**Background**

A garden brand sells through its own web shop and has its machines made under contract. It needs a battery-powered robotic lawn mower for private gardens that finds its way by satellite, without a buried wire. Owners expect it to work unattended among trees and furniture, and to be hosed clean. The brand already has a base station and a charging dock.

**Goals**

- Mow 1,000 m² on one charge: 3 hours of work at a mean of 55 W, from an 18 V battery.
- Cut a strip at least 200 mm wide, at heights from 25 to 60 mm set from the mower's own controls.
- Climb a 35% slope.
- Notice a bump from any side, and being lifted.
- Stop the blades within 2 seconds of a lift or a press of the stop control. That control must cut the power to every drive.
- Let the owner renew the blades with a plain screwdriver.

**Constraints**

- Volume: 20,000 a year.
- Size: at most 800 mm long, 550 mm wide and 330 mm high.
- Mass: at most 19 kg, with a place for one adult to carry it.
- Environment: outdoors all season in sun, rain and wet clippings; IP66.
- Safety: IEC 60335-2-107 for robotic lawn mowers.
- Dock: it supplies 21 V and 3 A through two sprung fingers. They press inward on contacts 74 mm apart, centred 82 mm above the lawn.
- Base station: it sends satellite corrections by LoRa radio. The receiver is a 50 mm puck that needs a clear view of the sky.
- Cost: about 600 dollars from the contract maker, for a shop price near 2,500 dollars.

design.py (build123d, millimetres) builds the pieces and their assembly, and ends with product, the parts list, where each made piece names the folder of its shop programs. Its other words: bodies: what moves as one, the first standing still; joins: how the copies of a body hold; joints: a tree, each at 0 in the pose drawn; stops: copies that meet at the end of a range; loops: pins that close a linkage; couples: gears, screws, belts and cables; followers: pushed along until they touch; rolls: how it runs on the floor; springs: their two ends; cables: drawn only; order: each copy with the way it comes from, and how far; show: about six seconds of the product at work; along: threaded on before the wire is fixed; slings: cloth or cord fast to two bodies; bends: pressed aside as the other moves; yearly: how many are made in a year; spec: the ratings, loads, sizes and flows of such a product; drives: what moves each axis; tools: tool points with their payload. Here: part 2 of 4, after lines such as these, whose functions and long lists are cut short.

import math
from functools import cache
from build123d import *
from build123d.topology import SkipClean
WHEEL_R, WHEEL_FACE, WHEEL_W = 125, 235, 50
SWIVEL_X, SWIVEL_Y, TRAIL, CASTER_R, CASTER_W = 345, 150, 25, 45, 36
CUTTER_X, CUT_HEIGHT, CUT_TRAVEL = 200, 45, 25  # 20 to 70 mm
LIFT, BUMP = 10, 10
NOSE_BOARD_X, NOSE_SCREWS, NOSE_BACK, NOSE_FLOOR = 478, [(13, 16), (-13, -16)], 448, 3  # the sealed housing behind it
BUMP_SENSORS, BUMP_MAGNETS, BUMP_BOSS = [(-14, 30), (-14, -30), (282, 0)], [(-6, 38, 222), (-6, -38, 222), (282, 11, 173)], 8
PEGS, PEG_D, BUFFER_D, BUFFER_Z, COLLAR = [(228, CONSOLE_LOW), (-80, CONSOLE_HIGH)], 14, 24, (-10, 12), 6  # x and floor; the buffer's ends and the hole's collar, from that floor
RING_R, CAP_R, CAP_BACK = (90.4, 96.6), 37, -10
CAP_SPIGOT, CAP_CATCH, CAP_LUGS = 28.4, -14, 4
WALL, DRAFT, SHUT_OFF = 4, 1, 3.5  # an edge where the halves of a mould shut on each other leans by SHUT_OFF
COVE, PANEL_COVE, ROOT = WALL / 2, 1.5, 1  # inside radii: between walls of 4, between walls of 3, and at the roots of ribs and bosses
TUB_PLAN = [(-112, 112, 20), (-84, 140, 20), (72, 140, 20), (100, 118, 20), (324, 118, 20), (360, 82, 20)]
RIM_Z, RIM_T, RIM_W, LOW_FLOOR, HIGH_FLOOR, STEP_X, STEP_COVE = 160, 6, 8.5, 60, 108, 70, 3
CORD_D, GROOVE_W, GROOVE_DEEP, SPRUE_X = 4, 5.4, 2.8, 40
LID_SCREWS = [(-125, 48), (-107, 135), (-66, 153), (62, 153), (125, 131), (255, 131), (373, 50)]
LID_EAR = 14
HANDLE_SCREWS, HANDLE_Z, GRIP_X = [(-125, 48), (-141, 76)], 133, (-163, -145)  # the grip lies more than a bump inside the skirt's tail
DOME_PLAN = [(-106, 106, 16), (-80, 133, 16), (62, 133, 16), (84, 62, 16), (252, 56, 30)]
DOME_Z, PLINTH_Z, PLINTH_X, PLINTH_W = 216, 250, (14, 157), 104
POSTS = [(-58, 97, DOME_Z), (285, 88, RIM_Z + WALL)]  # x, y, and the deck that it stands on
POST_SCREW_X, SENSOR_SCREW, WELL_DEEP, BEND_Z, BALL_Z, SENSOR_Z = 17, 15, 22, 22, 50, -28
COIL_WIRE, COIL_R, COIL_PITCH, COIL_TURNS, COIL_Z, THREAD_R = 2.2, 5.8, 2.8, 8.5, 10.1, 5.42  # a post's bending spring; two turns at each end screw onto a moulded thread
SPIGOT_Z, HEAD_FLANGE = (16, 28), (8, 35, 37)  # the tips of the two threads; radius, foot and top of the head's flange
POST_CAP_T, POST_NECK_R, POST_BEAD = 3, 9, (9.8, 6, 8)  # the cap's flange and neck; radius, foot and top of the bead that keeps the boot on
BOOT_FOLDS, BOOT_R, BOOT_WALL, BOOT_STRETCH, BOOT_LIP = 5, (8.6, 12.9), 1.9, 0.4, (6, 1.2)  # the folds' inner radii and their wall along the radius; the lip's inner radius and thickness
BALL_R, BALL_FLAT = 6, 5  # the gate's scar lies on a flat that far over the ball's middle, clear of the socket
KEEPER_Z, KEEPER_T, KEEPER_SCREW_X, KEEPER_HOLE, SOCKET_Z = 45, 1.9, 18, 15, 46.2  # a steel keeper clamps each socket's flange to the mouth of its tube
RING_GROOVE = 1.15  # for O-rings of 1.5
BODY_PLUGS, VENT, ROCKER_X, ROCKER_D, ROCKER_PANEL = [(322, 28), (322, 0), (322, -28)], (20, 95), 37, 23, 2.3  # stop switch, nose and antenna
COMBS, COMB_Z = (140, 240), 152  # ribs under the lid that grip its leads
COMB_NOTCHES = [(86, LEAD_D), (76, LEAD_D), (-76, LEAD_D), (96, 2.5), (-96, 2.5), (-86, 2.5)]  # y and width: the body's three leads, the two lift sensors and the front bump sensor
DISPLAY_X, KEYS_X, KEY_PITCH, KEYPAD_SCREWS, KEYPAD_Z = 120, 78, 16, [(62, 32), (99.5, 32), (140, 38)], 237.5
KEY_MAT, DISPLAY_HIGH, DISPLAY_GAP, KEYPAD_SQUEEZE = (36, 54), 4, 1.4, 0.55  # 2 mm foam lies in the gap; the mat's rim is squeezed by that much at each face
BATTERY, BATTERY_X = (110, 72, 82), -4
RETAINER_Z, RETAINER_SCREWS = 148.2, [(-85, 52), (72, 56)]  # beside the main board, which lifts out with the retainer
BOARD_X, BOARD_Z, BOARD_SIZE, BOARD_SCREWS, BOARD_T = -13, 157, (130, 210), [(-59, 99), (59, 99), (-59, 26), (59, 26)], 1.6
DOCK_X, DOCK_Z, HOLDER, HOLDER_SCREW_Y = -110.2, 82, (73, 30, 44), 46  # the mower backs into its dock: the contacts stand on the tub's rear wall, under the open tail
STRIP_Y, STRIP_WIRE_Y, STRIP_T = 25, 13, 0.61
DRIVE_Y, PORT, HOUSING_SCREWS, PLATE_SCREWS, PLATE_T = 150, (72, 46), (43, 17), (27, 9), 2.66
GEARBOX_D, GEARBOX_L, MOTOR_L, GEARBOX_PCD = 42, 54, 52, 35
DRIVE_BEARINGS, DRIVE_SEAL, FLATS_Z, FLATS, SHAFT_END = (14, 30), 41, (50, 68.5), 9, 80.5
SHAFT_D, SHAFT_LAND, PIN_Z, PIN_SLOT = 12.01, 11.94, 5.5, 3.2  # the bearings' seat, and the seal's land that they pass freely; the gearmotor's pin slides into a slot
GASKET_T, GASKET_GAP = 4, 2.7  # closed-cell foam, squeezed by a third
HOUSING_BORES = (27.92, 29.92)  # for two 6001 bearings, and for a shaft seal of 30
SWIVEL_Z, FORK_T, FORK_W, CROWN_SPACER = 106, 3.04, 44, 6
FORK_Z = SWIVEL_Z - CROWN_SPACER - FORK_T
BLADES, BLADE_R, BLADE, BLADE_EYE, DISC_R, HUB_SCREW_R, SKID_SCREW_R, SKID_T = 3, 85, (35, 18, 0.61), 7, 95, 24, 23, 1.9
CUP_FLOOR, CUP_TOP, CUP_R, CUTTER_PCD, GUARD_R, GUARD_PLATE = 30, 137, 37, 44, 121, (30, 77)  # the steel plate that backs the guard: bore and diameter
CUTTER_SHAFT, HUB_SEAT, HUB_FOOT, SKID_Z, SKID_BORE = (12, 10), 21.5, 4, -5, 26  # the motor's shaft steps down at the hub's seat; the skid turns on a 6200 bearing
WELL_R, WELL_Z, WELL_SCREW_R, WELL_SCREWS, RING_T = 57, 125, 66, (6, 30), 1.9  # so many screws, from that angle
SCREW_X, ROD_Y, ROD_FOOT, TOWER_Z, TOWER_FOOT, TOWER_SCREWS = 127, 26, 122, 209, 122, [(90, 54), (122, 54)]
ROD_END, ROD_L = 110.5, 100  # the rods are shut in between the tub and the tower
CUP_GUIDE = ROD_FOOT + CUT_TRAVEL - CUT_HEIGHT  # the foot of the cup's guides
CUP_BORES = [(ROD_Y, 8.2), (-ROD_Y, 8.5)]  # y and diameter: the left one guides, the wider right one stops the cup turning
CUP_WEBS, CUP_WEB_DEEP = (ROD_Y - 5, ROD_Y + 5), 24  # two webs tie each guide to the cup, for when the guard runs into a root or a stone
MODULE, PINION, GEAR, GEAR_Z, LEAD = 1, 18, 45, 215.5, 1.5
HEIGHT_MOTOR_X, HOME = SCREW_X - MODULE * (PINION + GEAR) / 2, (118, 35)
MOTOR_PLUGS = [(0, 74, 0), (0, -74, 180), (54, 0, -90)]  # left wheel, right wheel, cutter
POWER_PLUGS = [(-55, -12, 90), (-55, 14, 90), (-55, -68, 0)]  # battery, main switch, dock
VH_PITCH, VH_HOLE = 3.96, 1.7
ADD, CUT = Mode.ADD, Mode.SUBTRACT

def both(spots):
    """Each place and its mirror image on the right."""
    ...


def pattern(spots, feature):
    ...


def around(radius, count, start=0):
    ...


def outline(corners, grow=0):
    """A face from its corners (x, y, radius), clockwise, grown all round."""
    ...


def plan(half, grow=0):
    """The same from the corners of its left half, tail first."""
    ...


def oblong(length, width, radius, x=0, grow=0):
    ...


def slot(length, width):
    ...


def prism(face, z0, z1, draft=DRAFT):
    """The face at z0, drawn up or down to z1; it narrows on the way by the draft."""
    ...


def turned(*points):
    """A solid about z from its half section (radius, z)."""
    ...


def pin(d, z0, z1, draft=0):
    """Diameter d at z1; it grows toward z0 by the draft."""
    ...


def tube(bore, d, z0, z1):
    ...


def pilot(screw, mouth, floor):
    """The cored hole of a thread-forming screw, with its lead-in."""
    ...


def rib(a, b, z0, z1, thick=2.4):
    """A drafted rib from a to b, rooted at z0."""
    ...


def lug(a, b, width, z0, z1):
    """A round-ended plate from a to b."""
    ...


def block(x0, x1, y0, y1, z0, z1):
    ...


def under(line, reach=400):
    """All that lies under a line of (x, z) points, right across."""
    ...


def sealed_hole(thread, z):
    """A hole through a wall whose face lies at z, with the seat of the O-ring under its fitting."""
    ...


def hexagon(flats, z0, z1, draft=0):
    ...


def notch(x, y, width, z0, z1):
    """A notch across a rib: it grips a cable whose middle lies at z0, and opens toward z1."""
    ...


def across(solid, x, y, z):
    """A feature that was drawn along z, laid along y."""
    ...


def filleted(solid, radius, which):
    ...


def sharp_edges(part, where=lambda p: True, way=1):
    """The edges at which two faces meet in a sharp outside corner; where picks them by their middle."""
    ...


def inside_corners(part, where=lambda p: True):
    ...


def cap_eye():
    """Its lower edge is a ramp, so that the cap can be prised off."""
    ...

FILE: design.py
def make_hub_cap():
    r, z = CAP_SPIGOT, CAP_CATCH - 0.1
    with BuildPart() as cap:
        with BuildSketch(Plane.XZ):
            with BuildLine():
                Polyline((24, 1.5), (21.5, 1.5), (20, 0.3), (0, 0.8), (0, -1.6), (23.5, -1.6))
                ThreePointArc((23.5, -1.6), (31, -4.6), (CAP_R - 2.6, CAP_BACK))
                Polyline((CAP_R - 2.6, CAP_BACK), (CAP_R, CAP_BACK), (CAP_R - 0.1, CAP_BACK + 1.2))
                ThreePointArc((CAP_R - 0.1, CAP_BACK + 1.2), (32.4, -2.2), (24, 1.5))
            make_face()
        revolve(axis=Axis.Z)
        add(turned((r - 1.4, -1), (r + 0.6, -2), (r + 0.4, z - 0.5), (r - 0.3, z - 2.2), (r - 1.1, z - 2.2)))  # the spigot, whose eyes snap over the wheel's lugs
        fillet(inside_corners(cap.part, lambda p: p.Z < 0), ROOT)
        with PolarLocations(0, CAP_LUGS):
            add(cap_eye(), mode=CUT)
    return cap.part


# ---------------------------------------------------------------- drive module: z along the axle, outward from the housing's seat
def four(spot):
    return [(a * spot[0], b * spot[1]) for a in (1, -1) for b in (1, -1)]


def make_bearing_housing():
    inner, outer = DRIVE_BEARINGS
    end, (seat, lip) = DRIVE_SEAL + 7, (d / 2 for d in HOUSING_BORES)
    with BuildPart() as housing:
        add(prism(oblong(102, 58, 12), 0, WALL))
        add(turned((0, 0), (25.4, 0), (25.2, 6.5), (18.6, 6.5), (18, end), (0, end)))
        with Locations(*four(PLATE_SCREWS)):
            add(pin(7, 0, 14.5, 1))
        for turn in (0, 90, 180, 270):
            add(Rot(0, 0, turn) * rib((16, 0), (44 if turn % 180 == 0 else 27, 0), 3, 30) & turned((0, 0), (50, 0), (44, 5), (18, 29), (0, 29)))
        add(turned((0, 0), (22, 0), (21.9, 3.2), (14.5, 3.2), (14.3, 4), (14.15, inner - 0.5), (seat, inner), (seat, inner + 8), (12.85, inner + 8), (13, outer),
                   (seat, outer), (seat, outer + 8), (14.3, DRIVE_SEAL), (lip, DRIVE_SEAL), (lip, end - 0.6), (15.4, end), (0, end)), mode=CUT)
        with Locations(*four(PLATE_SCREWS)):
            add(pilot(3.5, 0, 12), mode=CUT)
        with Locations(*four(HOUSING_SCREWS)):
            add(pin(4.8, 0, WALL), mode=CUT)
    return housing.part


def make_motor_plate():
    with BuildPart() as plate:
        with BuildSketch():
            SlotOverall(PORT[0] - 0.6, PORT[1] - 0.6)
            Circle(22.2 / 2, mode=CUT)
            with Locations(*around(GEARBOX_PCD / 2, 4, 45)):
                Circle(4.5 / 2, mode=CUT)
            with Locations(*four(PLATE_SCREWS)):
                Circle(4 / 2, mode=CUT)
        extrude(amount=PLATE_T)
    return plate.part


def make_housing_gasket():
    with BuildPart() as gasket:
        with BuildSketch():
            SlotOverall(PORT[0] + 8, PORT[1] + 8)
            SlotOverall(*PORT, mode=CUT)
        extrude(amount=GASKET_T)
    return gasket.part


def make_wheel_shaft():
    r, land, clip = SHAFT_D / 2, SHAFT_LAND / 2, DRIVE_BEARINGS[1] + 8
    with BuildPart() as shaft:
        add(turned((0, 14.4), (4, 12), (4, 1.4), (4.4, 1), (7.5, 1), (7.9, 1.4), (7.9, DRIVE_BEARINGS[0]), (r, DRIVE_BEARINGS[0]), (r, clip), (5.75, clip), (5.75, clip + 1.1), (land, clip + 1.1),
                   (land, FLATS_Z[1] - 1), (5.5, FLATS_Z[1]), (3.1, FLATS_Z[1]), (3.1, FLATS_Z[1] + 2), (4, FLATS_Z[1] + 2), (4, SHAFT_END - 0.9), (3.1, SHAFT_END), (0, SHAFT_END)))
        add([block(-7, 7, y, y + 3, FLATS_Z[0], SHAFT_END) for y in (FLATS / 2, -FLATS / 2 - 3)], mode=CUT)
        add(block(-PIN_SLOT / 2, PIN_SLOT / 2, -9, 9, 0, PIN_Z + 2), mode=CUT)
    return shaft.part


def make_drive_motor():
    """Brushless motor with Hall sensors and its 100:1 planetary box; the face lies on z = 0."""
    r, end = GEARBOX_D / 2, -GEARBOX_L - MOTOR_L
    with BuildPart() as motor:
        add(turned((4.1, -6), (4.1, 2), (11, 2), (11, 0), (r, 0), (r, -12), (r - 0.5, -12.5), (r, -13), (r, -GEARBOX_L), (r - 0.6, -GEARBOX_L), (r - 0.6, end + 10), (r, end + 10), (r, end + 1), (r - 1, end), (0, end), (0, -6)))
        with Locations(*around(GEARBOX_PCD / 2, 4, 45)):
            add(pin(4, -8, 0), mode=CUT)
    return motor.part


def make_drive_motor_shaft():
    with BuildPart() as shaft:
        add(turned((0, -6), (3.99, -6), (3.99, PLATE_T + 11), (3.5, PLATE_T + 11.5), (0, PLATE_T + 11.5)))
        add(across(pin(3, -9, 9), 0, 0, PLATE_T + PIN_Z), mode=CUT)
    return shaft.part


# ---------------------------------------------------------------- casters
def make_caster_wheel():
    h, r = CASTER_W / 2, CASTER_R - 6
    half = [(9.9, 0), (10.1, h - 7), (10.96, h - 7), (11.03, h - 0.5), (11.4, h), (13.8, h), (14.1, 1.6), (r - 3.2, 1.6), (r - 2.8, h - 1), (r - 0.3, h - 1), (r, 0)]
    with BuildPart() as wheel:
        add(turned(*half, *((x, -z) for x, z in half[-2:0:-1])))
        with PolarLocations(0, 6):
            add([rib((13, 0), (r - 2, 0), side, side * 12, 2) for side in (1, -1)])
    return wheel.part


def make_caster_tyre():
    h, r = CASTER_W / 2, CASTER_R - 6
    with BuildPart() as tyre:
        with BuildSketch(Plane.XZ):
            with BuildLine():
                Polyline((r + 2.5, h - 1), (r - 0.3, h - 1), (r, 0), (r - 0.3, 1 - h), (r + 2.5, 1 - h))
                ThreePointArc((r + 2.5, 1 - h), (CASTER_R, 0), (r + 2.5, h - 1))
            make_face()
            with Locations(*((CASTER_R + 0.5 - z * z / 85, z) for z in (-10.5, -3.5, 3.5, 10.5))):
                Circle(1.2, mode=CUT)
        revolve(axis=Axis.Z)
    return tyre.part


FORK_LEG = [(-14, 0), (14, 0), (14, -10), (TRAIL + 11, CASTER_R - FORK_Z + 6), (TRAIL + 11, CASTER_R - FORK_Z - 11), (TRAIL - 11, CASTER_R - FORK_Z - 11), (-14, -14)]  # x, z under the fork's crown
FORK_RADII = [0, 0, 10, 10, 9, 9, 10]


def fork_side():
    return outline([(x, z or 10, r) for (x, z), r in zip(FORK_LEG, FORK_RADII)])


def make_caster_fork():
    with BuildPart() as fork:
        with BuildSketch(Plane.YZ):
            with Locations((0, FORK_T - 50)):
                RectangleRounded(FORK_W + 2 * FORK_T, 100, 2 * FORK_T)
                RectangleRounded(FORK_W, 100 - 2 * FORK_T, FORK_T, mode=CUT)
        extrude(amount=60, both=True)
        add(Rot(90, 0, 0) * prism(fork_side(), -40, 40, 0), mode=Mode.INTERSECT)
        add([pin(8.2, -1, 5), across(pin(8.2, -40, 40), TRAIL, 0, CASTER_R - FORK_Z)], mode=CUT)
    return fork.part


SPINDLE = [(0, -4), (7.6, -4), (7.6, 0), (3.97, 0), (3.97, RIM_Z - FORK_Z - 2), (2.675, RIM_Z - FORK_Z - 0.6)]  # its nut clamps fork, spacers and inner rings against the head
SPINDLE_END, SPINDLE_FLATS = RIM_Z - FORK_Z + 11, 13


def rolled(d, pitch, shoulder, tip):
    """The half section of a rolled thread: it stops a pitch short of the shoulder."""
    return [((d - 0.65 * pitch) / 2, shoulder + pitch), (d / 2, shoulder + 1.4 * pitch), (d / 2, tip), (0, tip)]


def make_caster_spindle():
    with BuildPart() as spindle:
        add(turned(*SPINDLE, *rolled(6, 1, SPINDLE[-1][1], SPINDLE_END)))
        add(hexagon(SPINDLE_FLATS, SPINDLE[0][1], SPINDLE_END), mode=Mode.INTERSECT)
    return spindle.part


# ---------------------------------------------------------------- sealed chassis
def tub_hull(inset, top):
    """The tub's outside, or the room so far inside it."""
    shoulder = RIM_Z - RIM_T
    grow = (top - shoulder) * math.tan(math.radians(DRAFT)) - inset
    hull = prism(plan(TUB_PLAN, grow), top, LOW_FLOOR + inset)
    hull -= under([(STEP_X - 12 - inset * 0.8, LOW_FLOOR - 10 + inset), (STEP_X - inset * 0.8, HIGH_FLOOR + inset), (400, HIGH_FLOOR + inset)])
    hull = hull.solid().fillet(STEP_COVE + inset, inside_corners(hull))
    return hull.fillet(WALL + COVE - inset, sharp_edges(hull, lambda p: p.Z < top - 1))


def lid_ears():
    """Each lid screw, and the nearest point in the middle of the tub's wall."""
    wall = plan(TUB_PLAN, -WALL / 2).outer_wire()
    return [(Vector(spot), wall.closest_points(spot)[0]) for spot in both(LID_SCREWS)]


def dock():
    """The seat of the contact holder; z points to the rear, x to the left."""
    return Location(Plane((DOCK_X, 0, DOCK_Z), x_dir=(0, 1, 0), z_dir=(-1, 0, 0)))


def holder_flange(grow=0):
    return oblong(2 * HOLDER_SCREW_Y + 14, HOLDER[1], 6, 0, grow)


def tub_rim():
    """The flange that takes the seal, with the cove under it."""
    shoulder = RIM_Z - RIM_T
    flange = Solid.make_loft([Pos(0, 0, z) * plan(TUB_PLAN, grow).outer_wire() for z, grow in ((shoulder - 1.2, -1), (shoulder + 0.2, RIM_W - 0.2), (RIM_Z, RIM_W))], ruled=True)
    rim = flange + prism(plan(TUB_PLAN, -0.1), shoulder, shoulder - 10)
    return rim.solid().fillet(COVE, inside_corners(rim)) - prism(plan(TUB_PLAN, -WALL / 2), RIM_Z, shoulder - 10)


def make_tub():
    low, high, wall_y, middle = LOW_FLOOR + WALL, HIGH_FLOOR + WALL, TUB_PLAN[1][1], (SWIVEL_Z + RIM_Z) / 2
    (length, width, _), (towers, posts) = BATTERY, (both([spot]) for spot in RETAINER_SCREWS)
    ports = [Rot(0, 0, turn) * Pos(0, 0, WHEEL_R) * Rot(-90, 0, 0) for turn in (0, 180)]
    seats, pads = [(SCREW_X, y) for y in (0, ROD_Y, -ROD_Y)], both([(DOCK_X + 7.5, HOLDER_SCREW_Y)])
    well, well_screws = Pos(CUTTER_X, 0), [(CUTTER_X + x, y) for x, y in around(WELL_SCREW_R, *WELL_SCREWS)]
    with BuildPart() as tub:
        add(tub_hull(0, RIM_Z))
        for spot, root in lid_ears():  # each boss hangs in an ear of the rim, and a gusset ties it to the wall
            add([lug(spot, root, LID_EAR, RIM_Z, RIM_Z - WALL), rib(spot, root, RIM_Z, RIM_Z - 16, 3.4), Pos(spot) * pin(9.6, RIM_Z, RIM_Z - 18, 1)])
        for x, y in both(HANDLE_SCREWS):
            add([Pos(x, y) * pin(9.6, RIM_Z, HANDLE_Z, 0.8), rib((x + 3, y), (TUB_PLAN[0][0] + 2, y), RIM_Z, HANDLE_Z + 2, 3.4)])
        arm = prism(outline([(290, 114, 0), (SWIVEL_X - 10, SWIVEL_Y + 21, 12), (SWIVEL_X + 20, SWIVEL_Y + 14, 14), (356, 78, 0)]), RIM_Z, RIM_Z - WALL)
        for side in (1, -1):  # outriggers of the casters
            swivel = (SWIVEL_X, side * SWIVEL_Y)
            add([arm if side > 0 else arm.mirror(Plane.XZ), Pos(swivel) * pin(27.6, RIM_Z, SWIVEL_Z, 0.6)])
            add([rib(swivel, (x, side * y), RIM_Z - 1, HIGH_FLOOR + 8, 3.4) for x, y in ((300, 113), (326, 111), (346, 89))])
        with Locations(*ports):  # collars and bosses for the drive modules
            add([prism(slot(PORT[0] + 8.6, PORT[1] + 8.6), wall_y - 3, DRIVE_Y - GASKET_GAP), *pattern(four(HOUSING_SCREWS), pin(9, wall_y - 3, DRIVE_Y, 1))])
        fillet(inside_corners(tub.part), ROOT)
        add(tub_hull(WALL, RIM_Z), mode=CUT)
        add([well * pin(2 * (WELL_R + WALL), high - 1, WELL_Z, DRAFT), *pattern(towers, pin(16, low - 1, RETAINER_Z - 17, 1.5))])  # hollow towers bear the battery retainer
        fillet(inside_corners(tub.part), COVE)
        add(prism(oblong(length, width, 4, BATTERY_X, 4.2), low - 1, low + 38) - prism(oblong(length, width, 4, BATTERY_X, 1.2), low + 39, low - 2))
        add([*(rib((x, side * 38), (x, side * 136), low - 1, low + 36, 3.2) for x in (-36, -4, 26) for side in (1, -1)),  # ribs of the sump and of the deck
             *(rib((-108, y), (-61, y), low - 1, low + 36, 3.2) for y in (-20, 20)),
             *(rib((CUTTER_X + WELL_R - 2, y / 3), (357, y), high - 1, high + 9) for y in (-60, 60)),
             *(rib((x, side * y), (x, side * 115), high - 1, high + 9) for x, y in ((140, 66), (CUTTER_X, WELL_R), (250, 66), (300, 66)) for side in (1, -1))])
        add([*pattern(towers, pin(9, RETAINER_Z - 17, RETAINER_Z, 1)), *pattern(posts, pin(9, high - 3.5, RETAINER_Z, 0.6)),
             *pattern(seats, pin(14, high - 1, ROD_FOOT, DRAFT)), *pattern(both(TOWER_SCREWS), pin(9, high - 1, TOWER_FOOT, DRAFT))])
        fillet(inside_corners(tub.part), ROOT)
        add([tub_rim(), block(DOCK_X + 1, DOCK_X + WALL, -11, 11, low - 1, DOCK_Z + 11),  # a square seat for the gland's nut
             *pattern(pads, prism(oblong(13, 9, 0), low - 1, DOCK_Z + 4.5)),  # pads for the holder's screws, cored from beneath
             *(well * rib(a, b, high - 1, WELL_Z - 0.5, 6) for a, b in zip(around(WELL_R + 2, *WELL_SCREWS), around(WELL_SCREW_R, *WELL_SCREWS))),
             *pattern(well_screws, pin(8, high - 1, WELL_Z + 1.6, 0.8))])
        add([*(rib((STEP_X - 2.5, y), (320, y), HIGH_FLOOR + 1, HIGH_FLOOR - 7, 3) for y in (70, 89, 108, -70, -89, -108)),  # a grid under the deck, and runners under the sump
             *(rib((x, -108), (x, 108), HIGH_FLOOR + 1, HIGH_FLOOR - 6, 3) for x in (100, 134, 266, 300)),
             *(rib((-96, y), (50, y), LOW_FLOOR + 1, LOW_FLOOR - 8, 3.2) for y in range(-105, 106, 21)),
             *(rib((x, -106), (x, 106), LOW_FLOOR + 1, LOW_FLOOR - 7, 3) for x in (-94, -46, -10, 26)), Pos(SPRUE_X, 0) * pin(6.4, LOW_FLOOR + 1, LOW_FLOOR - 8, DRAFT)])
        add([prism(plan(TUB_PLAN, GROOVE_W), RIM_Z, RIM_Z - GROOVE_DEEP, 0) - prism(plan(TUB_PLAN), RIM_Z + 1, RIM_Z - 5, 0), well * pin(2 * WELL_R, HIGH_FLOOR, WELL_Z, DRAFT)], mode=CUT)
        add([*pattern(towers, pin(9.6, LOW_FLOOR, RETAINER_Z - 20, 1.5)), *pattern(posts, pin(4.4, HIGH_FLOOR - 4, RETAINER_Z - 19, 0.6)),
             *pattern(pads, Pos(0.5, 0) * prism(oblong(7, 4, 1), LOW_FLOOR, DOCK_Z - 4.5))], mode=CUT)
        add([*pattern(both(RETAINER_SCREWS), pilot(4.2, RETAINER_Z, RETAINER_Z - 16)), *pattern(well_screws, pilot(3.5, WELL_Z + 1.6, high + 1)),
             *pattern(both(TOWER_SCREWS), pilot(4.2, TOWER_FOOT, high - 0.5)), *pattern(both(HANDLE_SCREWS), pilot(4.2, HANDLE_Z, HANDLE_Z + 10)),
             *pattern(both([*LID_SCREWS, *HANDLE_SCREWS[1:]]), pilot(4.2, RIM_Z, RIM_Z - 15))], mode=CUT)
        add([*pattern(seats, turned((0, ROD_FOOT), (4.4, ROD_FOOT), (3.97, ROD_FOOT - 0.6), (3.97, ROD_END), (0, ROD_END))),
             *pattern(both([(SWIVEL_X, SWIVEL_Y)]), turned((0, SWIVEL_Z), (11.4, SWIVEL_Z), (10.96, SWIVEL_Z + 0.5), (10.96, SWIVEL_Z + 7), (10.2, SWIVEL_Z + 7), (10, middle),
                                                           (10.2, RIM_Z - 7), (10.96, RIM_Z - 7), (10.96, RIM_Z - 0.5), (11.4, RIM_Z), (0, RIM_Z)))], mode=CUT)
        with Locations(dock()):
            add([prism(holder_flange(0.3), 2, 0), *sealed_hole(12, 0), *(Pos(y, 0) * pilot(4.2, 0, -11) for y in (HOLDER_SCREW_Y, -HOLDER_SCREW_Y))], mode=CUT)
        with Locations(*ports):
            add([prism(slot(PORT[0] + 0.4, PORT[1] + 0.4), DRIVE_Y, wall_y - 8, 0.7), *pattern(four(HOUSING_SCREWS), pilot(4.2, DRIVE_Y, wall_y - 1.5))], mode=CUT)
    return tub.part


def lid_hull(inset):
    """The lid's dome and keypad plinth, or the room so far inside them."""
    dome = prism(plan(DOME_PLAN, -inset), RIM_Z, DOME_Z - inset, 2)
    plinth = prism(oblong(PLINTH_X[1] - PLINTH_X[0], PLINTH_W, 12, sum(PLINTH_X) / 2, -inset), DOME_Z - 10, PLINTH_Z - inset, 2)
    return [filleted(solid, 6 - inset, lambda e: e.center().Z > top - inset - 0.01) for solid, top in ((dome, DOME_Z), (plinth, PLINTH_Z))]


def keys():
    return [(KEYS_X + dx, dy * KEY_PITCH) for dx in (-KEY_PITCH / 2, KEY_PITCH / 2) for dy in (-1, 0, 1)]


def bump_sensors():
    """Their boards hang face down, two under the dome and one under the front deck."""
    return [Pos(x, y, roof - BUMP_BOSS) * Rot(180, 0, turn) for (x, y), roof, turn in zip(BUMP_SENSORS, (DOME_Z - WALL, DOME_Z - WALL, RIM_Z), (180, 0, 90))]


def make_lid():
    top, inside = RIM_Z + WALL, PLINTH_Z - WALL
    with BuildPart() as lid:
        add(prism(plan(TUB_PLAN, RIM_W), RIM_Z, top))
        add(lid_hull(0))
        fillet(inside_corners(lid.part), COVE)
        add([lug(spot, root, LID_EAR, RIM_Z, top) for spot, root in lid_ears()])
        add([rib((x, side * 50), (x, side * 116), top - 1, top + 7) for x in range(110, 251, 28) for side in (1, -1)])
        add(lid_hull(WALL), mode=CUT)
        mouth = lid.faces().sort_by(Axis.Z)[0].inner_wires()[0]
        fillet(mouth.edges(), WALL + COVE)
        fillet(sharp_edges(lid.part, lambda p: abs(p.Z - DOME_Z + WALL) < 0.01), WALL - 1)
        x, seat = PEGS[1][0], PEGS[1][1] + BUFFER_Z[0]  # the rear peg stands on a hollow cone with three gussets
        add(Pos(x, 0) * pin(BUFFER_D + 2, DOME_Z - 1, seat, 8))
        with Locations(*both(POSTS)):  # the blind well of a post
            add(pin(23, -1, -WELL_DEEP - 2.5, DRAFT))
        fillet(inside_corners(lid.part, lambda p: p.Z > top + 10 or p.Z < RIM_Z + 0.1), PANEL_COVE)
        slope = Pos(x, 0) * turned((0, DOME_Z - 1), (46, DOME_Z - 1), (46, DOME_Z + 2), (12, seat - 5), (0, seat - 5))
        add([rib(a, b, DOME_Z - 1, seat, 3.4) & slope for a, b in (((x, 0), (x + 44, 0)), ((x, -44), (x, 44)))])
        add(Pos(x, 0) * pin(BUFFER_D - 4, DOME_Z - WALL, seat - WALL, 8), mode=CUT)
        with Locations(*((x, 0, floor) for x, floor in PEGS)):
            add(turned((0, BUFFER_Z[0] - 1), (PEG_D / 2 + 0.25, BUFFER_Z[0] - 1), (PEG_D / 2, BUFFER_Z[1] - 0.8), (PEG_D / 2 - 0.8, BUFFER_Z[1]), (0, BUFFER_Z[1])))
            add(pin(PEG_D - 7.4, BUFFER_Z[0] - WALL, BUFFER_Z[1] - 3, 0.8), mode=CUT)
        add([rib((x, side * 68), (x, side * 104), RIM_Z + 1, COMB_Z - 4, 3) for x in COMBS for side in (1, -1)])
        fillet(inside_corners(lid.part, lambda p: abs(p.Z - RIM_Z - WALL / 2) > 1), ROOT)
        with Locations(*both(POSTS)):  # the bosses of a post's cap
            add([rib((-POST_SCREW_X, 0), (POST_SCREW_X, 0), -1, -13, 3.6), *(Pos(dx, 0) * pin(7.4, -1, -14, DRAFT) for dx in (POST_SCREW_X, -POST_SCREW_X))])
            add([pin(17.6, 0, -WELL_DEEP, DRAFT), *(Pos(dx, 0) * pilot(3.5, 0, -11.5) for dx in (POST_SCREW_X, -POST_SCREW_X))], mode=CUT)
        with Locations(*both(POSTS[1:])):  # the bosses of the lift sensors
            for dy in (SENSOR_SCREW, -SENSOR_SCREW):
                add([Pos(0, dy) * pin(6.4, -1, SENSOR_Z, 0.8), rib((0, 0.7 * dy), (0, dy), -1, -WELL_DEEP - 1, 3.6)])
                add(Pos(0, dy) * pilot(2.9, SENSOR_Z, -4), mode=CUT)
        with Locations(*(at * Pos(spot) for at in bump_sensors() for spot in SENSOR_HOLES)):  # and of the bump sensors
            add(pin(6.4, -BUMP_BOSS - 1, 0, DRAFT))
            add(pilot(2.9, 0, -BUMP_BOSS - 1), mode=CUT)
        add([notch(x, y, width, COMB_Z, COMB_Z - 4) for x in COMBS for y, width in COMB_NOTCHES], mode=CUT)
        for side in (1, -1):  # ribs that place the keypad and back its rim
            x, y = KEYS_X + side * (KEY_MAT[0] / 2 + 1), side * (KEY_MAT[1] / 2 + 1)
            add([rib((x, -20), (x, 20), inside + 1, inside - 4, 2.2), rib((KEYS_X - 9, y), (KEYS_X + 13, y), inside + 1, inside - 4, 2.2)])
        with Locations(*both(KEYPAD_SCREWS)):
            add(pin(6.4, inside + 1, KEYPAD_Z + BOARD_T, DRAFT))
            add(pilot(2.9, KEYPAD_Z + BOARD_T, inside + 1.8), mode=CUT)
        with Locations(*both(LID_SCREWS)):
            add(pin(4.8, RIM_Z, top), mode=CUT)
        with Locations(*BODY_PLUGS):
            add(sealed_hole(16, top), mode=CUT)
        with Locations(VENT):
            add(sealed_hole(12, DOME_Z), mode=CUT)
        with Locations((ROCKER_X, 0)):
            add([pin(ROCKER_D, inside, PLINTH_Z), pin(ROCKER_D + 6, inside, PLINTH_Z - ROCKER_PANEL, 10)], mode=CUT)
        with Locations(*keys()):
            add(pin(10, inside, PLINTH_Z), mode=CUT)
        add(prism(oblong(26, 58, 3, DISPLAY_X), inside, PLINTH_Z), mode=CUT)
    return lid.part


def make_buffer():
    """It is stretched over its peg."""
    foot, top = BUFFER_Z
    with BuildPart() as buffer:
        add(turned((PEG_D / 2 + 1.3, foot), (BUFFER_D / 2, foot), (BUFFER_D / 2, top - 2), (BUFFER_D / 2 - 2, top), (PEG_D / 2 - 0.3, top), (PEG_D / 2 - 0.1, foot + 1.6)))
    return buffer.part


def make_chassis_seal():
    with BuildPart() as cord:
        path = Pos(0, 0, CORD_D / 2) * plan(TUB_PLAN, GROOVE_W / 2).outer_wire()
        with BuildSketch(Plane(path @ 0, z_dir=path % 0)):
            Circle(CORD_D / 2)
        sweep(path=path)
    return cord.part


def make_handle():
    x, (back, front) = HANDLE_SCREWS[0][0], GRIP_X
    with BuildPart() as handle:
        side = [(x + 9, 88, 6), (x + 9, 36, 5), (x - 9, 36, 5), (x - 9, 58, 3.5), (front, 58, 6)]
        bow = [*side, *((u, -v, r) for u, v, r in side[::-1]), (back, -88, 20), (back, 88, 20)]
        add(prism(outline(bow), HANDLE_Z - 12, HANDLE_Z))
        fillet(handle.edges().group_by(Axis.Z)[-1], 2.5)
        add(prism(outline(bow, -3), HANDLE_Z - 12, HANDLE_Z - WALL), mode=CUT)
        add([rib((back + 2, y), (front - 2, y), HANDLE_Z - 3, HANDLE_Z - 10) for y in (-45, -15, 15, 45)])
        fillet(inside_corners(handle.part), PANEL_COVE)
        with Locations(*both(HANDLE_SCREWS)):
            add(pin(4.8, HANDLE_Z - WALL, HANDLE_Z), mode=CUT)
    return handle.part


def make_battery_retainer():
    length, width, _ = BATTERY
    with BuildPart() as retainer:
        add(prism(oblong(*BOARD_SIZE, 8, BOARD_X), RETAINER_Z, RETAINER_Z + 3))
        add(prism(oblong(length, width, 4, BATTERY_X, 6), RETAINER_Z, RETAINER_Z + 3))
        for x, y in both(RETAINER_SCREWS):  # an ear for each screw, ribbed from the corner of the frame
            way, corner = math.copysign(1, x), Vector(BATTERY_X + math.copysign(length / 2 - 0.2, x), math.copysign(width / 2 - 0.2, y))
            add([Pos(x - way * 10, y) * prism(oblong(36, 18, 8), RETAINER_Z, RETAINER_Z + 3), lug(corner, Vector(x, y), 12, RETAINER_Z, RETAINER_Z + 3)])
            add(rib(corner, Vector(x, y) + (corner - Vector(x, y)).normalized() * 7, RETAINER_Z + 1, RETAINER_Z - 11))
        add(prism(oblong(length, width, 4, BATTERY_X, 3), RETAINER_Z + 1, RETAINER_Z - 12) - prism(oblong(length, width, 4, BATTERY_X, 0.6), RETAINER_Z - 13, RETAINER_Z + 2))
        fillet(inside_corners(retainer.part, lambda p: p.Z < RETAINER_Z + 0.1), ROOT)
        add(Pos(BATTERY_X - length / 2, 0) * prism(oblong(12, 22, 0), RETAINER_Z - 13, RETAINER_Z, 3), mode=CUT)  # the battery's lead
        with Locations(*((BOARD_X + x, y) for x, y in both(BOARD_SCREWS))):
            add([pin(6.4, RETAINER_Z + 2, BOARD_Z, DRAFT)])
            add(pilot(2.9, BOARD_Z, RETAINER_Z), mode=CUT)
        with Locations(*both([(BOARD_X, MOTOR_PLUGS[0][1] + 9)])):  # rests beside the wheel motors' sockets
            add(pin(4, RETAINER_Z + 2, BOARD_Z, DRAFT))
        with Locations(*both(RETAINER_SCREWS)):
            add(pin(4.8, RETAINER_Z, RETAINER_Z + 3), mode=CUT)
    return retainer.part


def make_battery_pad():
    with BuildPart() as pad:
        with BuildSketch():
            RectangleRounded(BATTERY[0] - 16, BATTERY[1] - 12, 5)
        extrude(amount=3)
    return pad.part


def make_contact_holder():
    """z runs from its seat to the rear; the dock's two sprung fingers wipe along its flanks."""
    *size, deep = HOLDER
    with BuildPart() as holder:
        add(prism(oblong(*size, 5), 0, deep))
        fillet(holder.edges().group_by(Axis.Z)[-1], 2.5)
        add(prism(holder_flange(3), 0, 3))
        fillet(inside_corners(holder.part), PANEL_COVE)
        add(prism(holder_flange(), 0, deep), mode=Mode.INTERSECT)
        add([filleted(prism(oblong(*size, 5, 0, -2.6), 0, deep - 2.6), 1.3, lambda e: e.center().Z > deep - 3), Pos(0, size[1] / 2) * prism(oblong(8, 10, 0), 0, 2, 3)], mode=CUT)  # the notch is a drain
        for side in (1, -1):
            add(Pos(side * STRIP_Y, 0) * pin(7, deep - 2, deep - 13, DRAFT))
            add([Pos(side * STRIP_Y, 0) * pilot(3.5, deep, deep - 10.5), Pos(side * STRIP_WIRE_Y, 0) * pin(4, deep - 3, deep), Pos(side * HOLDER_SCREW_Y, 0) * pin(4.8, 0, 3)], mode=CUT)
    return holder.part


STRIP_W, STRIP_BACK, STRIP_NOSE, STRIP_RISE, STRIP_BEND = 14, 16, 11.5, 34, 2  # from its screw; the long leg lies on the holder's flank


def make_charging_strip():
    r, t = STRIP_BEND, STRIP_T
    with BuildPart() as strip:
        with BuildSketch(Plane.XZ):
            with Locations((STRIP_NOSE - 50, 50)):
                RectangleRounded(100 + 2 * t, 100 + 2 * t, r + t)
                RectangleRounded(100, 100, r, mode=CUT)
        extrude(amount=STRIP_W / 2, both=True)
        add(block(-STRIP_BACK, 20, -10, 10, -5, STRIP_RISE), mode=Mode.INTERSECT)
        add(pin(4, -2, 1), mode=CUT)
    return strip.part


def make_keypad():
    foot, inside = KEYPAD_Z + BOARD_T - KEYPAD_SQUEEZE, PLINTH_Z - WALL
    with BuildPart() as pad:
        add(prism(oblong(*KEY_MAT, 4, KEYS_X), foot, inside + KEYPAD_SQUEEZE))
        add([prism(oblong(*KEY_MAT, 4, KEYS_X, -2), foot, inside - 1.4), prism(oblong(*KEY_MAT, 4, KEYS_X, -1.9), inside + 1, inside)], mode=CUT)
        with Locations(*keys()):  # each key stands 0.5 over its switch
            add([pin(9, inside - 1, PLINTH_Z + 2, DRAFT), pin(4, inside - 1, KEYPAD_Z + BOARD_T + 4.4, DRAFT)])
    return pad.part


def make_display_window():
    foot, seat = KEYPAD_Z + BOARD_T + DISPLAY_HIGH, PLINTH_Z - WALL - DISPLAY_GAP
    with BuildPart() as window:
        add([prism(oblong(32, 64, 3, DISPLAY_X), foot, seat), prism(oblong(26, 58, 3, DISPLAY_X, -0.15), seat, PLINTH_Z)])
        add(prism(oblong(22, 54, 1.5, DISPLAY_X), foot, PLINTH_Z - 1.8), mode=CUT)
    return window.part


def make_display_gasket():
    with BuildPart() as gasket:
        with BuildSketch():
            RectangleRounded(32, 64, 3)
            RectangleRounded(26, 58, 3, mode=CUT)
        extrude(amount=2)
    return gasket.part


# ---------------------------------------------------------------- body posts: z up from the deck
def make_post_cap():
    neck, (r, foot, top) = POST_NECK_R, POST_BEAD
    with BuildPart() as cap:
        add([prism(oblong(2 * POST_SCREW_X + 10, 28, 9), 0, POST_CAP_T), turned((0, 0), (neck, 0), (neck, foot), (r, foot), (r, foot + 0.8), (neck, top), (0, top))])
        add([turned((0, 0), (6, 0), (5.7, 0.4), (5.7, top), (0, top)), tube(20, 24, 0, RING_GROOVE)], mode=CUT)
        add(block(-1, 1, neck - 0.8, r + 1, POST_CAP_T, top), mode=CUT)  # the boot breathes through this groove behind its cuff
        with Locations((POST_SCREW_X, 0), (-POST_SCREW_X, 0)):
            add(pin(4, 0, POST_CAP_T), mode=CUT)
    return cap.part


def wire_turns(turns, radius=COIL_R):
    """Turns of the bending spring's wire, right-handed, from z = 0."""
    helix = Edge.make_helix(COIL_PITCH, turns * COIL_PITCH, radius)
    return Solid.sweep(Face(Wire.make_circle(COIL_WIRE / 2, Plane(helix @ 0, z_dir=helix % 0))), Wire([helix]), is_frenet=True)


def spring_thread(place):
    """The groove that the spring screws into, 0.06 tight on its root, and a flat at each side where the mould parts."""
    root = COIL_R - COIL_WIRE / 2 - 0.1
    return [*(place * Pos(0, 0, k * COIL_PITCH) * wire_turns(1, COIL_R + 0.03) for k in range(3)), *(place * block(-6, 6, y, y + 2, -COIL_WIRE / 2, 7) for y in (root, -root - 2))]


def make_post_plunger():
    z, tip = -WELL_DEEP, SPIGOT_Z[0]
    with BuildPart() as plunger:
        add(turned((3.08, z), (8.5, z), (8.4, z + 3), (6.5, z + 3), (6.4, -LIFT), (5.6, -LIFT), (THREAD_R, 9), (THREAD_R, tip - 1), (4.2, tip), (0, tip), (0, tip - 2.5), (2.2, tip - 2.5), (2.7, z + 3), (3.05, z + 3)))
        for cut in spring_thread(Pos(0, 0, COIL_Z)):
            add(cut, mode=CUT)
    return plunger.part


def make_bending_spring():
    with BuildPart() as spring:
        add(Pos(0, 0, COIL_Z) * wire_turns(COIL_TURNS))
    return spring.part

def make_post_head():
    tip, (r, foot, top) = SPIGOT_Z[1], HEAD_FLANGE
    with BuildPart() as head:
        add(turned((0, tip), (4.2, tip), (THREAD_R, tip + 1), (THREAD_R, foot), (0, foot)))
        for cut in spring_thread(Pos(0, 0, COIL_Z + COIL_TURNS * COIL_PITCH) * Rot(0, 0, 360 * COIL_TURNS) * Rot(180, 0, 0)):
            add(cut, mode=CUT)
        add(turned((0, foot), (r, foot), (r, top), (4.2, top), (3.4, top + 2), (3.4, BALL_Z), (0, BALL_Z)))
        with Locations((0, 0, BALL_Z)):
            Sphere(BALL_R)
        add([pin(3.6, tip, BALL_Z + BALL_FLAT - 2.5, 0.8), pin(2 * BALL_R, BALL_Z + BALL_FLAT, BALL_Z + 2 * BALL_R)], mode=CUT)
    return head.part


def make_post_socket():
    z = KEEPER_Z
    with BuildPart() as socket:
        add(turned((6.8, z), (10.5, z), (10.5, z + 1.5), (8.75, z + 1.5), (8.6, BALL_Z + 3.5), (6, BALL_Z + 6), (3, BALL_Z + 7.6), (0, BALL_Z + 7.6), (0, BALL_Z), (5.1, BALL_Z), (5.1, BALL_Z - 3.7)))
        with Locations((0, 0, BALL_Z)):
            Sphere(BALL_R + 0.05, mode=CUT)
    return socket.part


def make_socket_keeper():
    with BuildPart() as keeper:
        with BuildSketch():
            RectangleRounded(2 * KEEPER_SCREW_X + 11, 26, 10)
            Circle(KEEPER_HOLE / 2, mode=CUT)
            with Locations((KEEPER_SCREW_X, 0), (-KEEPER_SCREW_X, 0)):
                Circle(4 / 2, mode=CUT)
        extrude(amount=KEEPER_T)
    return keeper.part


def folds(inner, outer, z0, z1, count, land):
    """The zigzag of a bellows, from inside at z0 to inside at z1, with a land at each turn."""
    return [((inner, outer)[k % 2], z0 + (z1 - z0 - land) * k / (2 * count) + dz) for k in range(2 * count + 1) for dz in (0, land)]


def make_post_boot():
    """Both cuffs are stretched on: the lower one catches under the cap's bead, and the upper one's lip lies over the head's flange."""
    (bead, catch, z0), (flange, z1, top), (lip_r, lip_t) = POST_BEAD, HEAD_FLANGE, BOOT_LIP
    lower, groove, upper = (r - BOOT_STRETCH for r in (POST_NECK_R, bead, flange))
    foot = POST_CAP_T + 0.5
    line = [(groove, catch), (groove, z0), *folds(*BOOT_R, z0, z1, BOOT_FOLDS, 0.5)[2:-2], (upper, z1), (upper, top)]
    cuff = [(groove + BOOT_WALL, foot), (lower + 0.8, foot), (lower, foot + 0.8), (lower, catch)]
    lip = [(lip_r, top), (lip_r, top + lip_t), (flange + 0.2, top + lip_t)]
    with BuildPart() as boot:
        add(turned(*cuff, *line, *lip, *((r + BOOT_WALL, z) for r, z in line[::-1])))
    return boot.part


# ---------------------------------------------------------------- cutter: z up from the plane of the blades
def d_bore(d, flat, z0, z1):
    return pin(d, z0, z1) - block(flat - d / 2, d, -d, d, min(z0, z1) - 1, max(z0, z1) + 1)


def cup_notch():
    """The way out for the motor's lead."""
    return Pos(0, CUP_R) * prism(oblong(20, 16, 0), CUP_TOP, CUP_TOP - 18, 3)


def guide_mouth():
    return turned((0, CUP_GUIDE), (4.9, CUP_GUIDE), (3.7, CUP_GUIDE + 1.2), (0, CUP_GUIDE + 1.2))


def make_cutter_cup():
    x, top, guide = SCREW_X - CUTTER_X, CUP_TOP, CUP_GUIDE
    flare = (top - CUP_FLOOR) * math.tan(math.radians(DRAFT))
    with BuildPart() as cup:
        add([pin(2 * CUP_R, top, CUP_FLOOR, DRAFT), pin(28.6, CUP_FLOOR + 1, 22.5, DRAFT)])
        add(prism(plan([(x - 15.5, 41, 4), (x + 12, 41, 6), (-14, 34, 0)]), top, top - WALL))
        add([rib((x, side * y), (-math.sqrt((CUP_R - 3) ** 2 - y ** 2), side * y), top - 1, top - CUP_WEB_DEEP, 3) for y in CUP_WEBS for side in (1, -1)])
        add([rib((x, -ROD_Y), (x, ROD_Y), top - 1, top - 14, 3), rib((x, 0), (-36, 0), top - 1, top - 13, 3)])
        for y, bore in CUP_BORES:
            add(Pos(x, y) * pin(14.6, top, guide, 0.7))
            add([Pos(x, y) * pin(bore, guide, top), Pos(x, y) * guide_mouth()], mode=CUT)
        with Locations((x, 0)):
            add(pin(20, top, top - 16, DRAFT))
            add(turned((0, top - 16), (7.4, top - 16), (7, top - 15.5), (7, top - 3), (7.15, top), (0, top)), mode=CUT)
        with Locations((HOME[0] - CUTTER_X, HOME[1])):
            add(pin(10, top, top - 5.5, DRAFT))
            add(pin(6.1, top, top - 3, 0.6), mode=CUT)
        add(turned((0, top), (CUP_R - 3 + flare, top), (CUP_R - 3, CUP_FLOOR + WALL), (11.4, CUP_FLOOR + WALL), (11, CUP_FLOOR + 3), (11, 24), (8, 24), (8, 22), (0, 22)), mode=CUT)
        fillet(inside_corners(cup.part, lambda p: abs(p.Z - CUP_FLOOR - WALL) < 0.1), COVE)
        fillet(inside_corners(cup.part, lambda p: top - CUP_WEB_DEEP - 1 < p.Z < top - WALL + 0.1 and p.Y < HOME[1] - 1), PANEL_COVE)
        with Locations(*around(CUTTER_PCD / 2, 4, 45)):
            add([pin(4.5, CUP_FLOOR, CUP_FLOOR + WALL), pin(8.1, CUP_FLOOR + WALL - RING_GROOVE, CUP_FLOOR + WALL)], mode=CUT)  # an O-ring seals each screw
        add(cup_notch(), mode=CUT)
    return cup.part


def make_cutter_motor():
    """Brushless motor with Hall sensors and two sealed bearings; its face lies on z = 0."""
    with BuildPart() as motor:
        add(turned((6.1, 6), (6.1, -2), (10.95, -2), (10.95, 0), (30, 0), (30, 10), (29, 10), (29, 60), (30, 60), (30, 68), (28, 70), (9, 70), (8, 73), (0, 73), (0, 6)))
        with Locations(*around(CUTTER_PCD / 2, 4, 45)):
            add(pin(4, 0, 8), mode=CUT)
    return motor.part


def make_cutter_motor_shaft():
    stout, end = CUTTER_SHAFT
    with BuildPart() as shaft:
        add([pin(stout, HUB_SEAT, CUP_FLOOR + WALL + 6), d_bore(end, end - 1, SKID_Z + 0.5, HUB_SEAT)])
        add(pin(5, SKID_Z, 8), mode=CUT)
    return shaft.part


def cutter_hub_bore(play, z0=HUB_FOOT, z1=HUB_SEAT):
    return d_bore(CUTTER_SHAFT[1] + play, CUTTER_SHAFT[1] - 1 + play, z0, z1)


def make_cutter_hub():
    rim = HUB_SCREW_R + 5
    with BuildPart() as hub:
        add(turned((0, HUB_FOOT), (7.4, HUB_FOOT), (7.9, 7), (8, 10), (rim, 10), (rim - 0.1, 13.5), (8.2, 13.5), (8, HUB_SEAT), (0, HUB_SEAT)))
        with Locations(*around(HUB_SCREW_R, 3, 60)):
            add(pin(8, 13, 19, 2))
            add(pin(4, 10, 19), mode=CUT)
        add(cutter_hub_bore(0.1), mode=CUT)
    return hub.part


def make_cutter_disc():
    with BuildPart() as disc:
        add(turned((8.1, 7), (29, 7), (70, 1), (DISC_R, 1), (DISC_R - 0.1, 7), (DISC_R - 2.6, 7), (DISC_R - 2.8, 4), (70.2, 4), (29.2, 10), (8.1, 10)))
        with PolarLocations(0, 2 * BLADES):
            add(rib((40, 0), (DISC_R - 1.5, 0), 3, 8.4, 2.2) - turned((0, 8), (29, 8), (70, 2), (0, 2)))
        with Locations(*around(BLADE_R, BLADES)):
            add(pin(10, 3, 10, DRAFT))
            add(pin(5, 1, 10), mode=CUT)
        with Locations(*around(HUB_SCREW_R, 3, 60)):
            add(pin(4.5, 7, 10), mode=CUT)
    return disc.part


BLADE_BEVEL = 15


def make_blade():
    length, width, thick = BLADE
    run = thick / math.tan(math.radians(BLADE_BEVEL))
    with BuildPart() as blade:
        with BuildSketch(Plane.YZ.offset(-BLADE_EYE)):
            Polygon((-width / 2, 0), (width / 2, 0), (width / 2 - run, thick), (run - width / 2, thick), align=None)
        extrude(amount=length)
        add(pin(5.8, -1, 1), mode=CUT)
    return blade.part


BLADE_SCREW, BLADE_SCREW_END, BLADE_SLOT = [(0, -2.6), (4.2, -2.6), (4.5, -2.3), (4.5, -0.3), (2.75, -0.3), (2.75, 1), (1.773, 1)], 7.5, 1.2


def make_blade_screw():
    with BuildPart() as screw:
        add(turned(*BLADE_SCREW, *rolled(4, 0.7, 1, BLADE_SCREW_END)))
        with Locations((0, 0, BLADE_SCREW[0][1])):
            Box(10, BLADE_SLOT, 2 * BLADE_SLOT, mode=CUT)
    return screw.part


def make_skid_boss():
    z, lip = SKID_Z, HUB_FOOT + 1.8
    with BuildPart() as boss:
        add([pin(36, z, lip, DRAFT), pin(2 * SKID_SCREW_R + 8, z, z + 2.5, DRAFT)])
        with Locations(*around(SKID_SCREW_R, 3)):
            add(pin(6.4, z + 2, 3, DRAFT))
            add(pilot(2.9, z, 3), mode=CUT)
        add(turned((0, z), (15.3, z), (14.96, z + 2.4), (14.96, HUB_FOOT), (SKID_BORE / 2, HUB_FOOT), (SKID_BORE / 2, lip), (0, lip)), mode=CUT)
    return boss.part


def make_skid_plate():
    with BuildPart() as plate:
        with BuildSketch():
            Circle(DISC_R)
            Circle(SKID_BORE / 2, mode=CUT)
            with Locations(*around(BLADE_R, BLADES)):
                Circle(11 / 2, mode=CUT)
            with Locations(*around(SKID_SCREW_R, 3)):
                Circle(3.3 / 2, mode=CUT)
        extrude(amount=SKID_T)
    return plate.part


def make_blade_guard():
    f, (bore, seat) = CUP_FLOOR, (d / 2 for d in GUARD_PLATE)
    with BuildPart() as guard:
        add(turned((bore, f), (29, f), (29.4, f - 1.6), (62, f - 1.6), (GUARD_R - 3, 14), (GUARD_R - 0.05, 3.5), (GUARD_R, 2), (GUARD_R - 3, 2), (GUARD_R - 5.4, 11.6),
                   (61.6, f - 4.6), (seat + 0.9, f - 4.6), (seat + 0.3, f - WALL), (bore, f - WALL)))
        for z, radius in ((11.6, PANEL_COVE), (14, PANEL_COVE + 3)):  # inside and outside the root of its rim
            fillet(guard.edges().filter_by(GeomType.CIRCLE).filter_by_position(Axis.Z, z - 0.1, z + 0.1), radius)
        with Locations(*around(CUTTER_PCD / 2, 4, 45)):
            add(pin(4.5, f - WALL, f), mode=CUT)
    return guard.part


def make_guard_plate():
    """It reaches out under the bellows' lower lip, and keeps the guard pressed to it."""
    with BuildPart() as plate:
        with BuildSketch():
            Circle(GUARD_PLATE[1] / 2)
            Circle(GUARD_PLATE[0] / 2, mode=CUT)
            with Locations(*around(CUTTER_PCD / 2, 4, 45)):
                Circle(4.5 / 2, mode=CUT)
        extrude(amount=PLATE_T)
    return plate.part


def make_bellows():
    top, bottom = WELL_Z - CUT_HEIGHT, CUP_FLOOR - 1.6
    line = [*folds(43, 52, bottom + 2, top - 8, 3, 1.6), (52, top - 1)]
    with BuildPart() as bellows:
        add(turned((30, bottom), (44, bottom), *((r + 2, z) for r, z in line), (54, top), (WELL_R + 3, top), (WELL_R + 3, top + 2), (52, top + 2), *line[::-1], (30, bottom + 2)))
    return bellows.part


def make_bellows_ring():
    with BuildPart() as ring:
        with BuildSketch():
            Circle(WELL_R + 4)
            with PolarLocations(WELL_SCREW_R - 4, *WELL_SCREWS):
                SlotCenterToCenter(8, 13)
            Circle(50, mode=CUT)
            with Locations(*around(WELL_SCREW_R, *WELL_SCREWS)):
                Circle(4 / 2, mode=CUT)
        extrude(amount=RING_T)
    return ring.part


# ---------------------------------------------------------------- height drive
def tower_hull(inset):
    back = HEIGHT_MOTOR_X - 22
    hull = prism(plan([(back, 47, 7), (SCREW_X + 30, 47, 7)], -inset), TOWER_FOOT, TOWER_Z + WALL - inset * WALL / 3)
    return filleted(hull, PANEL_COVE + 3 - inset, lambda e: e.center().Z > TOWER_Z - 1)


def tower_front():
    return under([(SCREW_X + 18, 100), (SCREW_X + 11, 230), (200, 230)])


def make_height_tower():
    top = TOWER_Z + WALL
    with BuildPart() as tower:
        add([tower_hull(0), prism(plan([(TOWER_SCREWS[0][0] - 9, 62, 6), (TOWER_SCREWS[1][0] + 9, 62, 6)]), TOWER_FOOT, TOWER_FOOT + WALL)])
        fillet(inside_corners(tower.part, lambda p: p.Z > TOWER_FOOT + WALL - 0.1), PANEL_COVE)
        add([tower_hull(3), tower_front()], mode=CUT)
        for y, socket in ((ROD_Y, Face(Wire.make_circle(8.1 / 2))), (-ROD_Y, Rot(0, 0, 90) * slot(8.9, 8.1))):  # the right socket is a slot, so that the rods' spacing is free
            add(Pos(SCREW_X, y) * pin(13, TOWER_Z + 1, TOWER_Z - 2, DRAFT))
            add([Pos(SCREW_X, y) * prism(socket, TOWER_Z - 2, ROD_END + ROD_L + 0.6, 0), Pos(SCREW_X, y) * turned((0, TOWER_Z - 2), (4.7, TOWER_Z - 2), (3.9, TOWER_Z - 1.2), (0, TOWER_Z - 1.2))], mode=CUT)
        with Locations((SCREW_X, 0)):
            add(pin(8, TOWER_Z, top), mode=CUT)
        with Locations((HEIGHT_MOTOR_X, 0)):
            add([pin(16.1, TOWER_Z, top), *(Pos(spot) * pin(3.4, TOWER_Z, top) for spot in around(11, 4, 45))], mode=CUT)
        with Locations(*((HOME[0] + dx, HOME[1]) for dx in (SENSOR_SCREW, -SENSOR_SCREW))):
            add(pin(6.4, top - 1, top + 6, DRAFT))
            add(pilot(2.9, top + 6, TOWER_Z + 1.2), mode=CUT)
        with Locations(*both(TOWER_SCREWS)):
            add(pin(4.8, TOWER_FOOT, TOWER_FOOT + WALL), mode=CUT)
    return tower.part


LEAD_SCREW = (ROD_FOOT - 6, ROD_FOOT + 1, TOWER_Z - 1.3, GEAR_Z, GEAR_Z + 9)  # its foot, the ends of its thread, and the gear's knurled seat


def make_lead_screw():
    foot, start, end, seat, tip = LEAD_SCREW
    with BuildPart() as screw:
        add(turned((0, foot), (2.5, foot), (2.98, foot + 0.5), (2.98, start), (4, start), (5, start + 1), (5, end - 1), (4, end), (2.98, end), (2.98, seat), (2.8, seat), (2.8, tip - 0.5), (2.3, tip), (0, tip)))
    return screw.part


def make_height_nut():
    with BuildPart() as nut:
        add(turned((5, -2), (9.4, -2), (9.4, 0), (7.03, 0), (7.03, 12.4), (6.5, 13), (5, 13)))
    return nut.part


def teeth(count, turn, backlash=0.15):
    """An involute spur gear, 20 degrees, with a tooth at that angle."""
    pitch = MODULE * count / 2
    base, root, tip = pitch * math.cos(math.radians(20)), pitch - 1.25 * MODULE, pitch + MODULE
    involute = lambda r: math.tan(a := math.acos(min(base / r, 1))) - a
    half = lambda r: (math.pi * MODULE / 2 - backlash / 2) / (2 * pitch) + involute(pitch) - involute(r)
    at = lambda r, k, side: Vector(r * math.cos(a := math.radians(turn) + 2 * math.pi * k / count + side * half(r)), r * math.sin(a))
    start, edges = max(base, root + 0.1), []
    for k in range(count):
        edges += [Edge.make_three_point_arc(*(at(r, k, side) for r in (start, pitch, tip))) for side in (-1, 1)]
        edges += [Edge.make_line(at(tip, k, -1), at(tip, k, 1)), *Wire.make_polygon([at(start, k, 1), at(root, k, 1), at(root, k + 1, -1), at(start, k + 1, -1)], close=False).edges()]
    return Face(Wire(edges))


def make_height_gear():
    with BuildPart() as gear:
        add(prism(teeth(GEAR, 180), 0, 7, 0))
        add([turned((5.6, 0), (18.6, 0), (18.5, 2.2), (5.7, 2.2)), turned((5.6, 7), (18.6, 7), (18.5, 4.8), (5.7, 4.8))], mode=CUT)
        add(turned((0, 0), (3.2, 0), (2.77, 0.5), (2.77, 7), (0, 7)), mode=CUT)
    return gear.part


def make_height_pinion():
    with BuildPart() as pinion:
        add(prism(teeth(PINION, 180 / PINION), 0, 8, 0))
        add(d_bore(6.05, 5.55, 0, 8), mode=CUT)
        add(turned((4.6, 8), (6.4, 8), (6.2, 3), (4.8, 3)), mode=CUT)
    return pinion.part


def make_height_motor():
    """28 mm planetary gearmotor with an encoder; the face lies on z = 0."""
    with BuildPart() as motor:
        add(turned((3.1, -5), (3.1, 2), (8, 2), (8, 0), (14, 0), (14, -27), (13.8, -27), (13.8, -65), (12.5, -65), (12.5, -74), (0, -74), (0, -5)))
        with Locations(*around(11, 4, 45)):
            add(pin(3, -6, 0), mode=CUT)
    return motor.part


def make_height_motor_shaft():
    with BuildPart() as shaft:
        add([pin(6, -5, GEAR_Z - TOWER_Z - 0.5), d_bore(6, 5.5, 4, 16)])
    return shaft.part


# ---------------------------------------------------------------- bare boards and coil springs
def bare_board(size, holes, radius=3):
    with BuildPart() as board:
        with BuildSketch():
            RectangleRounded(*size, radius)
            with Locations(*holes):
                Circle(3.2 / 2, mode=CUT)
        extrude(amount=BOARD_T)
    return board.part


SENSOR_BOARD, SENSOR_HOLES, SENSOR_PLUG = (40, 17), [(SENSOR_SCREW, 0), (-SENSOR_SCREW, 0)], (0, 4.6, 0)
KEYPAD_X, KEYPAD_BOARD, KEYPAD_PLUG = 98, (94, 86), (-42.5, 0, 90)
KEYPAD_HOLES = [(x - KEYPAD_X, y) for x, y in both(KEYPAD_SCREWS)]
NOSE_BOARD, NOSE_PLUG, CAMERA_AT = (36, 43), (0, -9, 0), (0, 11)


def make_main_board():
    x, y, _ = POWER_PLUGS[2]
    with BuildPart() as board:
        add(bare_board(BOARD_SIZE, both(BOARD_SCREWS), 8))
        with Locations((x, y)), GridLocations(VH_PITCH, 0, 2, 1):  # the posts of the dock's JST VH header
            add(pin(VH_HOLE, 0, BOARD_T), mode=CUT)
    return board.part


def make_keypad_board():
    return bare_board(KEYPAD_BOARD, KEYPAD_HOLES)


def make_sensor_board():
    return bare_board(SENSOR_BOARD, SENSOR_HOLES)


def make_nose_board():
    return bare_board(NOSE_BOARD, NOSE_SCREWS, 5)


RETURN_SPRING = dict(wire=0.9, outer=15.2, active_coils=5, free_length=32, fitted_length=WELL_DEEP - 3)


def coil(wire, outer, fitted_length, **_):
    with BuildPart() as spring:
        add(tube(outer - 2 * wire, outer, 0, fitted_length))
    return spring.part


def make_return_spring():
    return coil(**RETURN_SPRING)


# ---------------------------------------------------------------- bought parts
def tapping(d, length):
    head = 0.95 * d
    with BuildPart() as screw:
        add(turned((0, -length), (0.1 * d, -length), (d / 2, 0.8 * d - length), (d / 2, 0), (head, 0), (head, 0.48 * d), (0.62 * d, 0.83 * d), (0, 0.83 * d)))
        add([block(-a * d, a * d, -b * d, b * d, 0.45 * d, d) for a, b in ((0.45, 0.1), (0.1, 0.45))], mode=CUT)
    return screw.part


def socket_screw(d, length, head, high, key, dome=0.0):
    with BuildPart() as screw:
        add(turned((0, -length), (0.39 * d, -length), (d / 2, 0.12 * d - length), (d / 2, 0), (head / 2, 0), (head / 2, high - max(dome, 0.3)), (head / 2 - max(1.2 * dome, 0.3), high), (0, high)))
        with BuildSketch(Plane.XY.offset(high)):
            RegularPolygon(key / 2, 6, major_radius=False)
        extrude(amount=-0.55 * high, mode=CUT)
    return screw.part


def lock_nut(d, flats, steel, high):
    with BuildPart() as nut:
        add([hexagon(flats, 0, steel), turned((0, steel), (0.47 * flats, steel), (0.4 * flats, high), (0, high))])
        add(pin(d, 0, high), mode=CUT)
    return nut.part


def ring(bore, d, length):
    with BuildPart() as part:
        add(tube(bore, d, 0, length))
    return part.part


def shaft_seal(shaft, d):
    with BuildPart() as seal:
        add(turned((shaft / 2 + 0.6, 0), (d / 2, 0), (d / 2, 7), (d / 2 - 1.5, 7), (d / 2 - 1.5, 1.8), (shaft / 2 + 2.4, 1.8), (shaft / 2 + 2.4, 6), (shaft / 2 + 0.6, 6), (shaft / 2, 5)))
    return seal.part


def make_insert():
    with BuildPart() as insert:
        add(tube(4, 5, -8, 0))
    return insert.part


def make_circlip():
    with BuildPart() as clip:
        add(tube(11.5, 15.6, 0, 1))
        add(block(-1.6, 1.6, -9, 0, 0, 1), mode=CUT)
    return clip.part


def o_ring(bore, cord=1.5):
    with BuildPart() as seal:
        Torus((bore + cord) / 2, cord / 2)
    return seal.part


def make_screw_bush():
    with BuildPart() as bush:
        add(turned((3.02, -5), (4, -5), (4, 0), (6, 0), (6, 1), (3.02, 1)))
    return bush.part


def dowel(d, length):
    with BuildPart() as part:
        add(turned((0, 0), (0.4 * d, 0), (d / 2, 0.1 * d), (d / 2, length - 0.1 * d), (0.4 * d, length), (0, length)))
    return part.part


def make_gland():
    with BuildPart() as gland:
        add([hexagon(15, 0, 3.5), turned((0, -8), (6, -8), (6, 5.5), (8.4, 5.5), (8.4, 16), (6, 22), (0, 22))])
        add(pin(6, -8, 22), mode=CUT)
    return gland.part


def thin_nut(d, flats, high):
    with BuildPart() as nut:
        add(hexagon(flats, 0, high))
        add(pin(d, 0, high), mode=CUT)
    return nut.part


def make_vent():
    with BuildPart() as vent:
        add([hexagon(16, 0, 4), pin(12, -8, 0), turned((0, 4), (7.5, 4), (7, 7), (0, 7.5))])
        add(pin(6, -8, 2), mode=CUT)
    return vent.part


ROCKER_TOP = [(13, 3), (10.4, 3.4), (9, 5), (0, 5.4)]
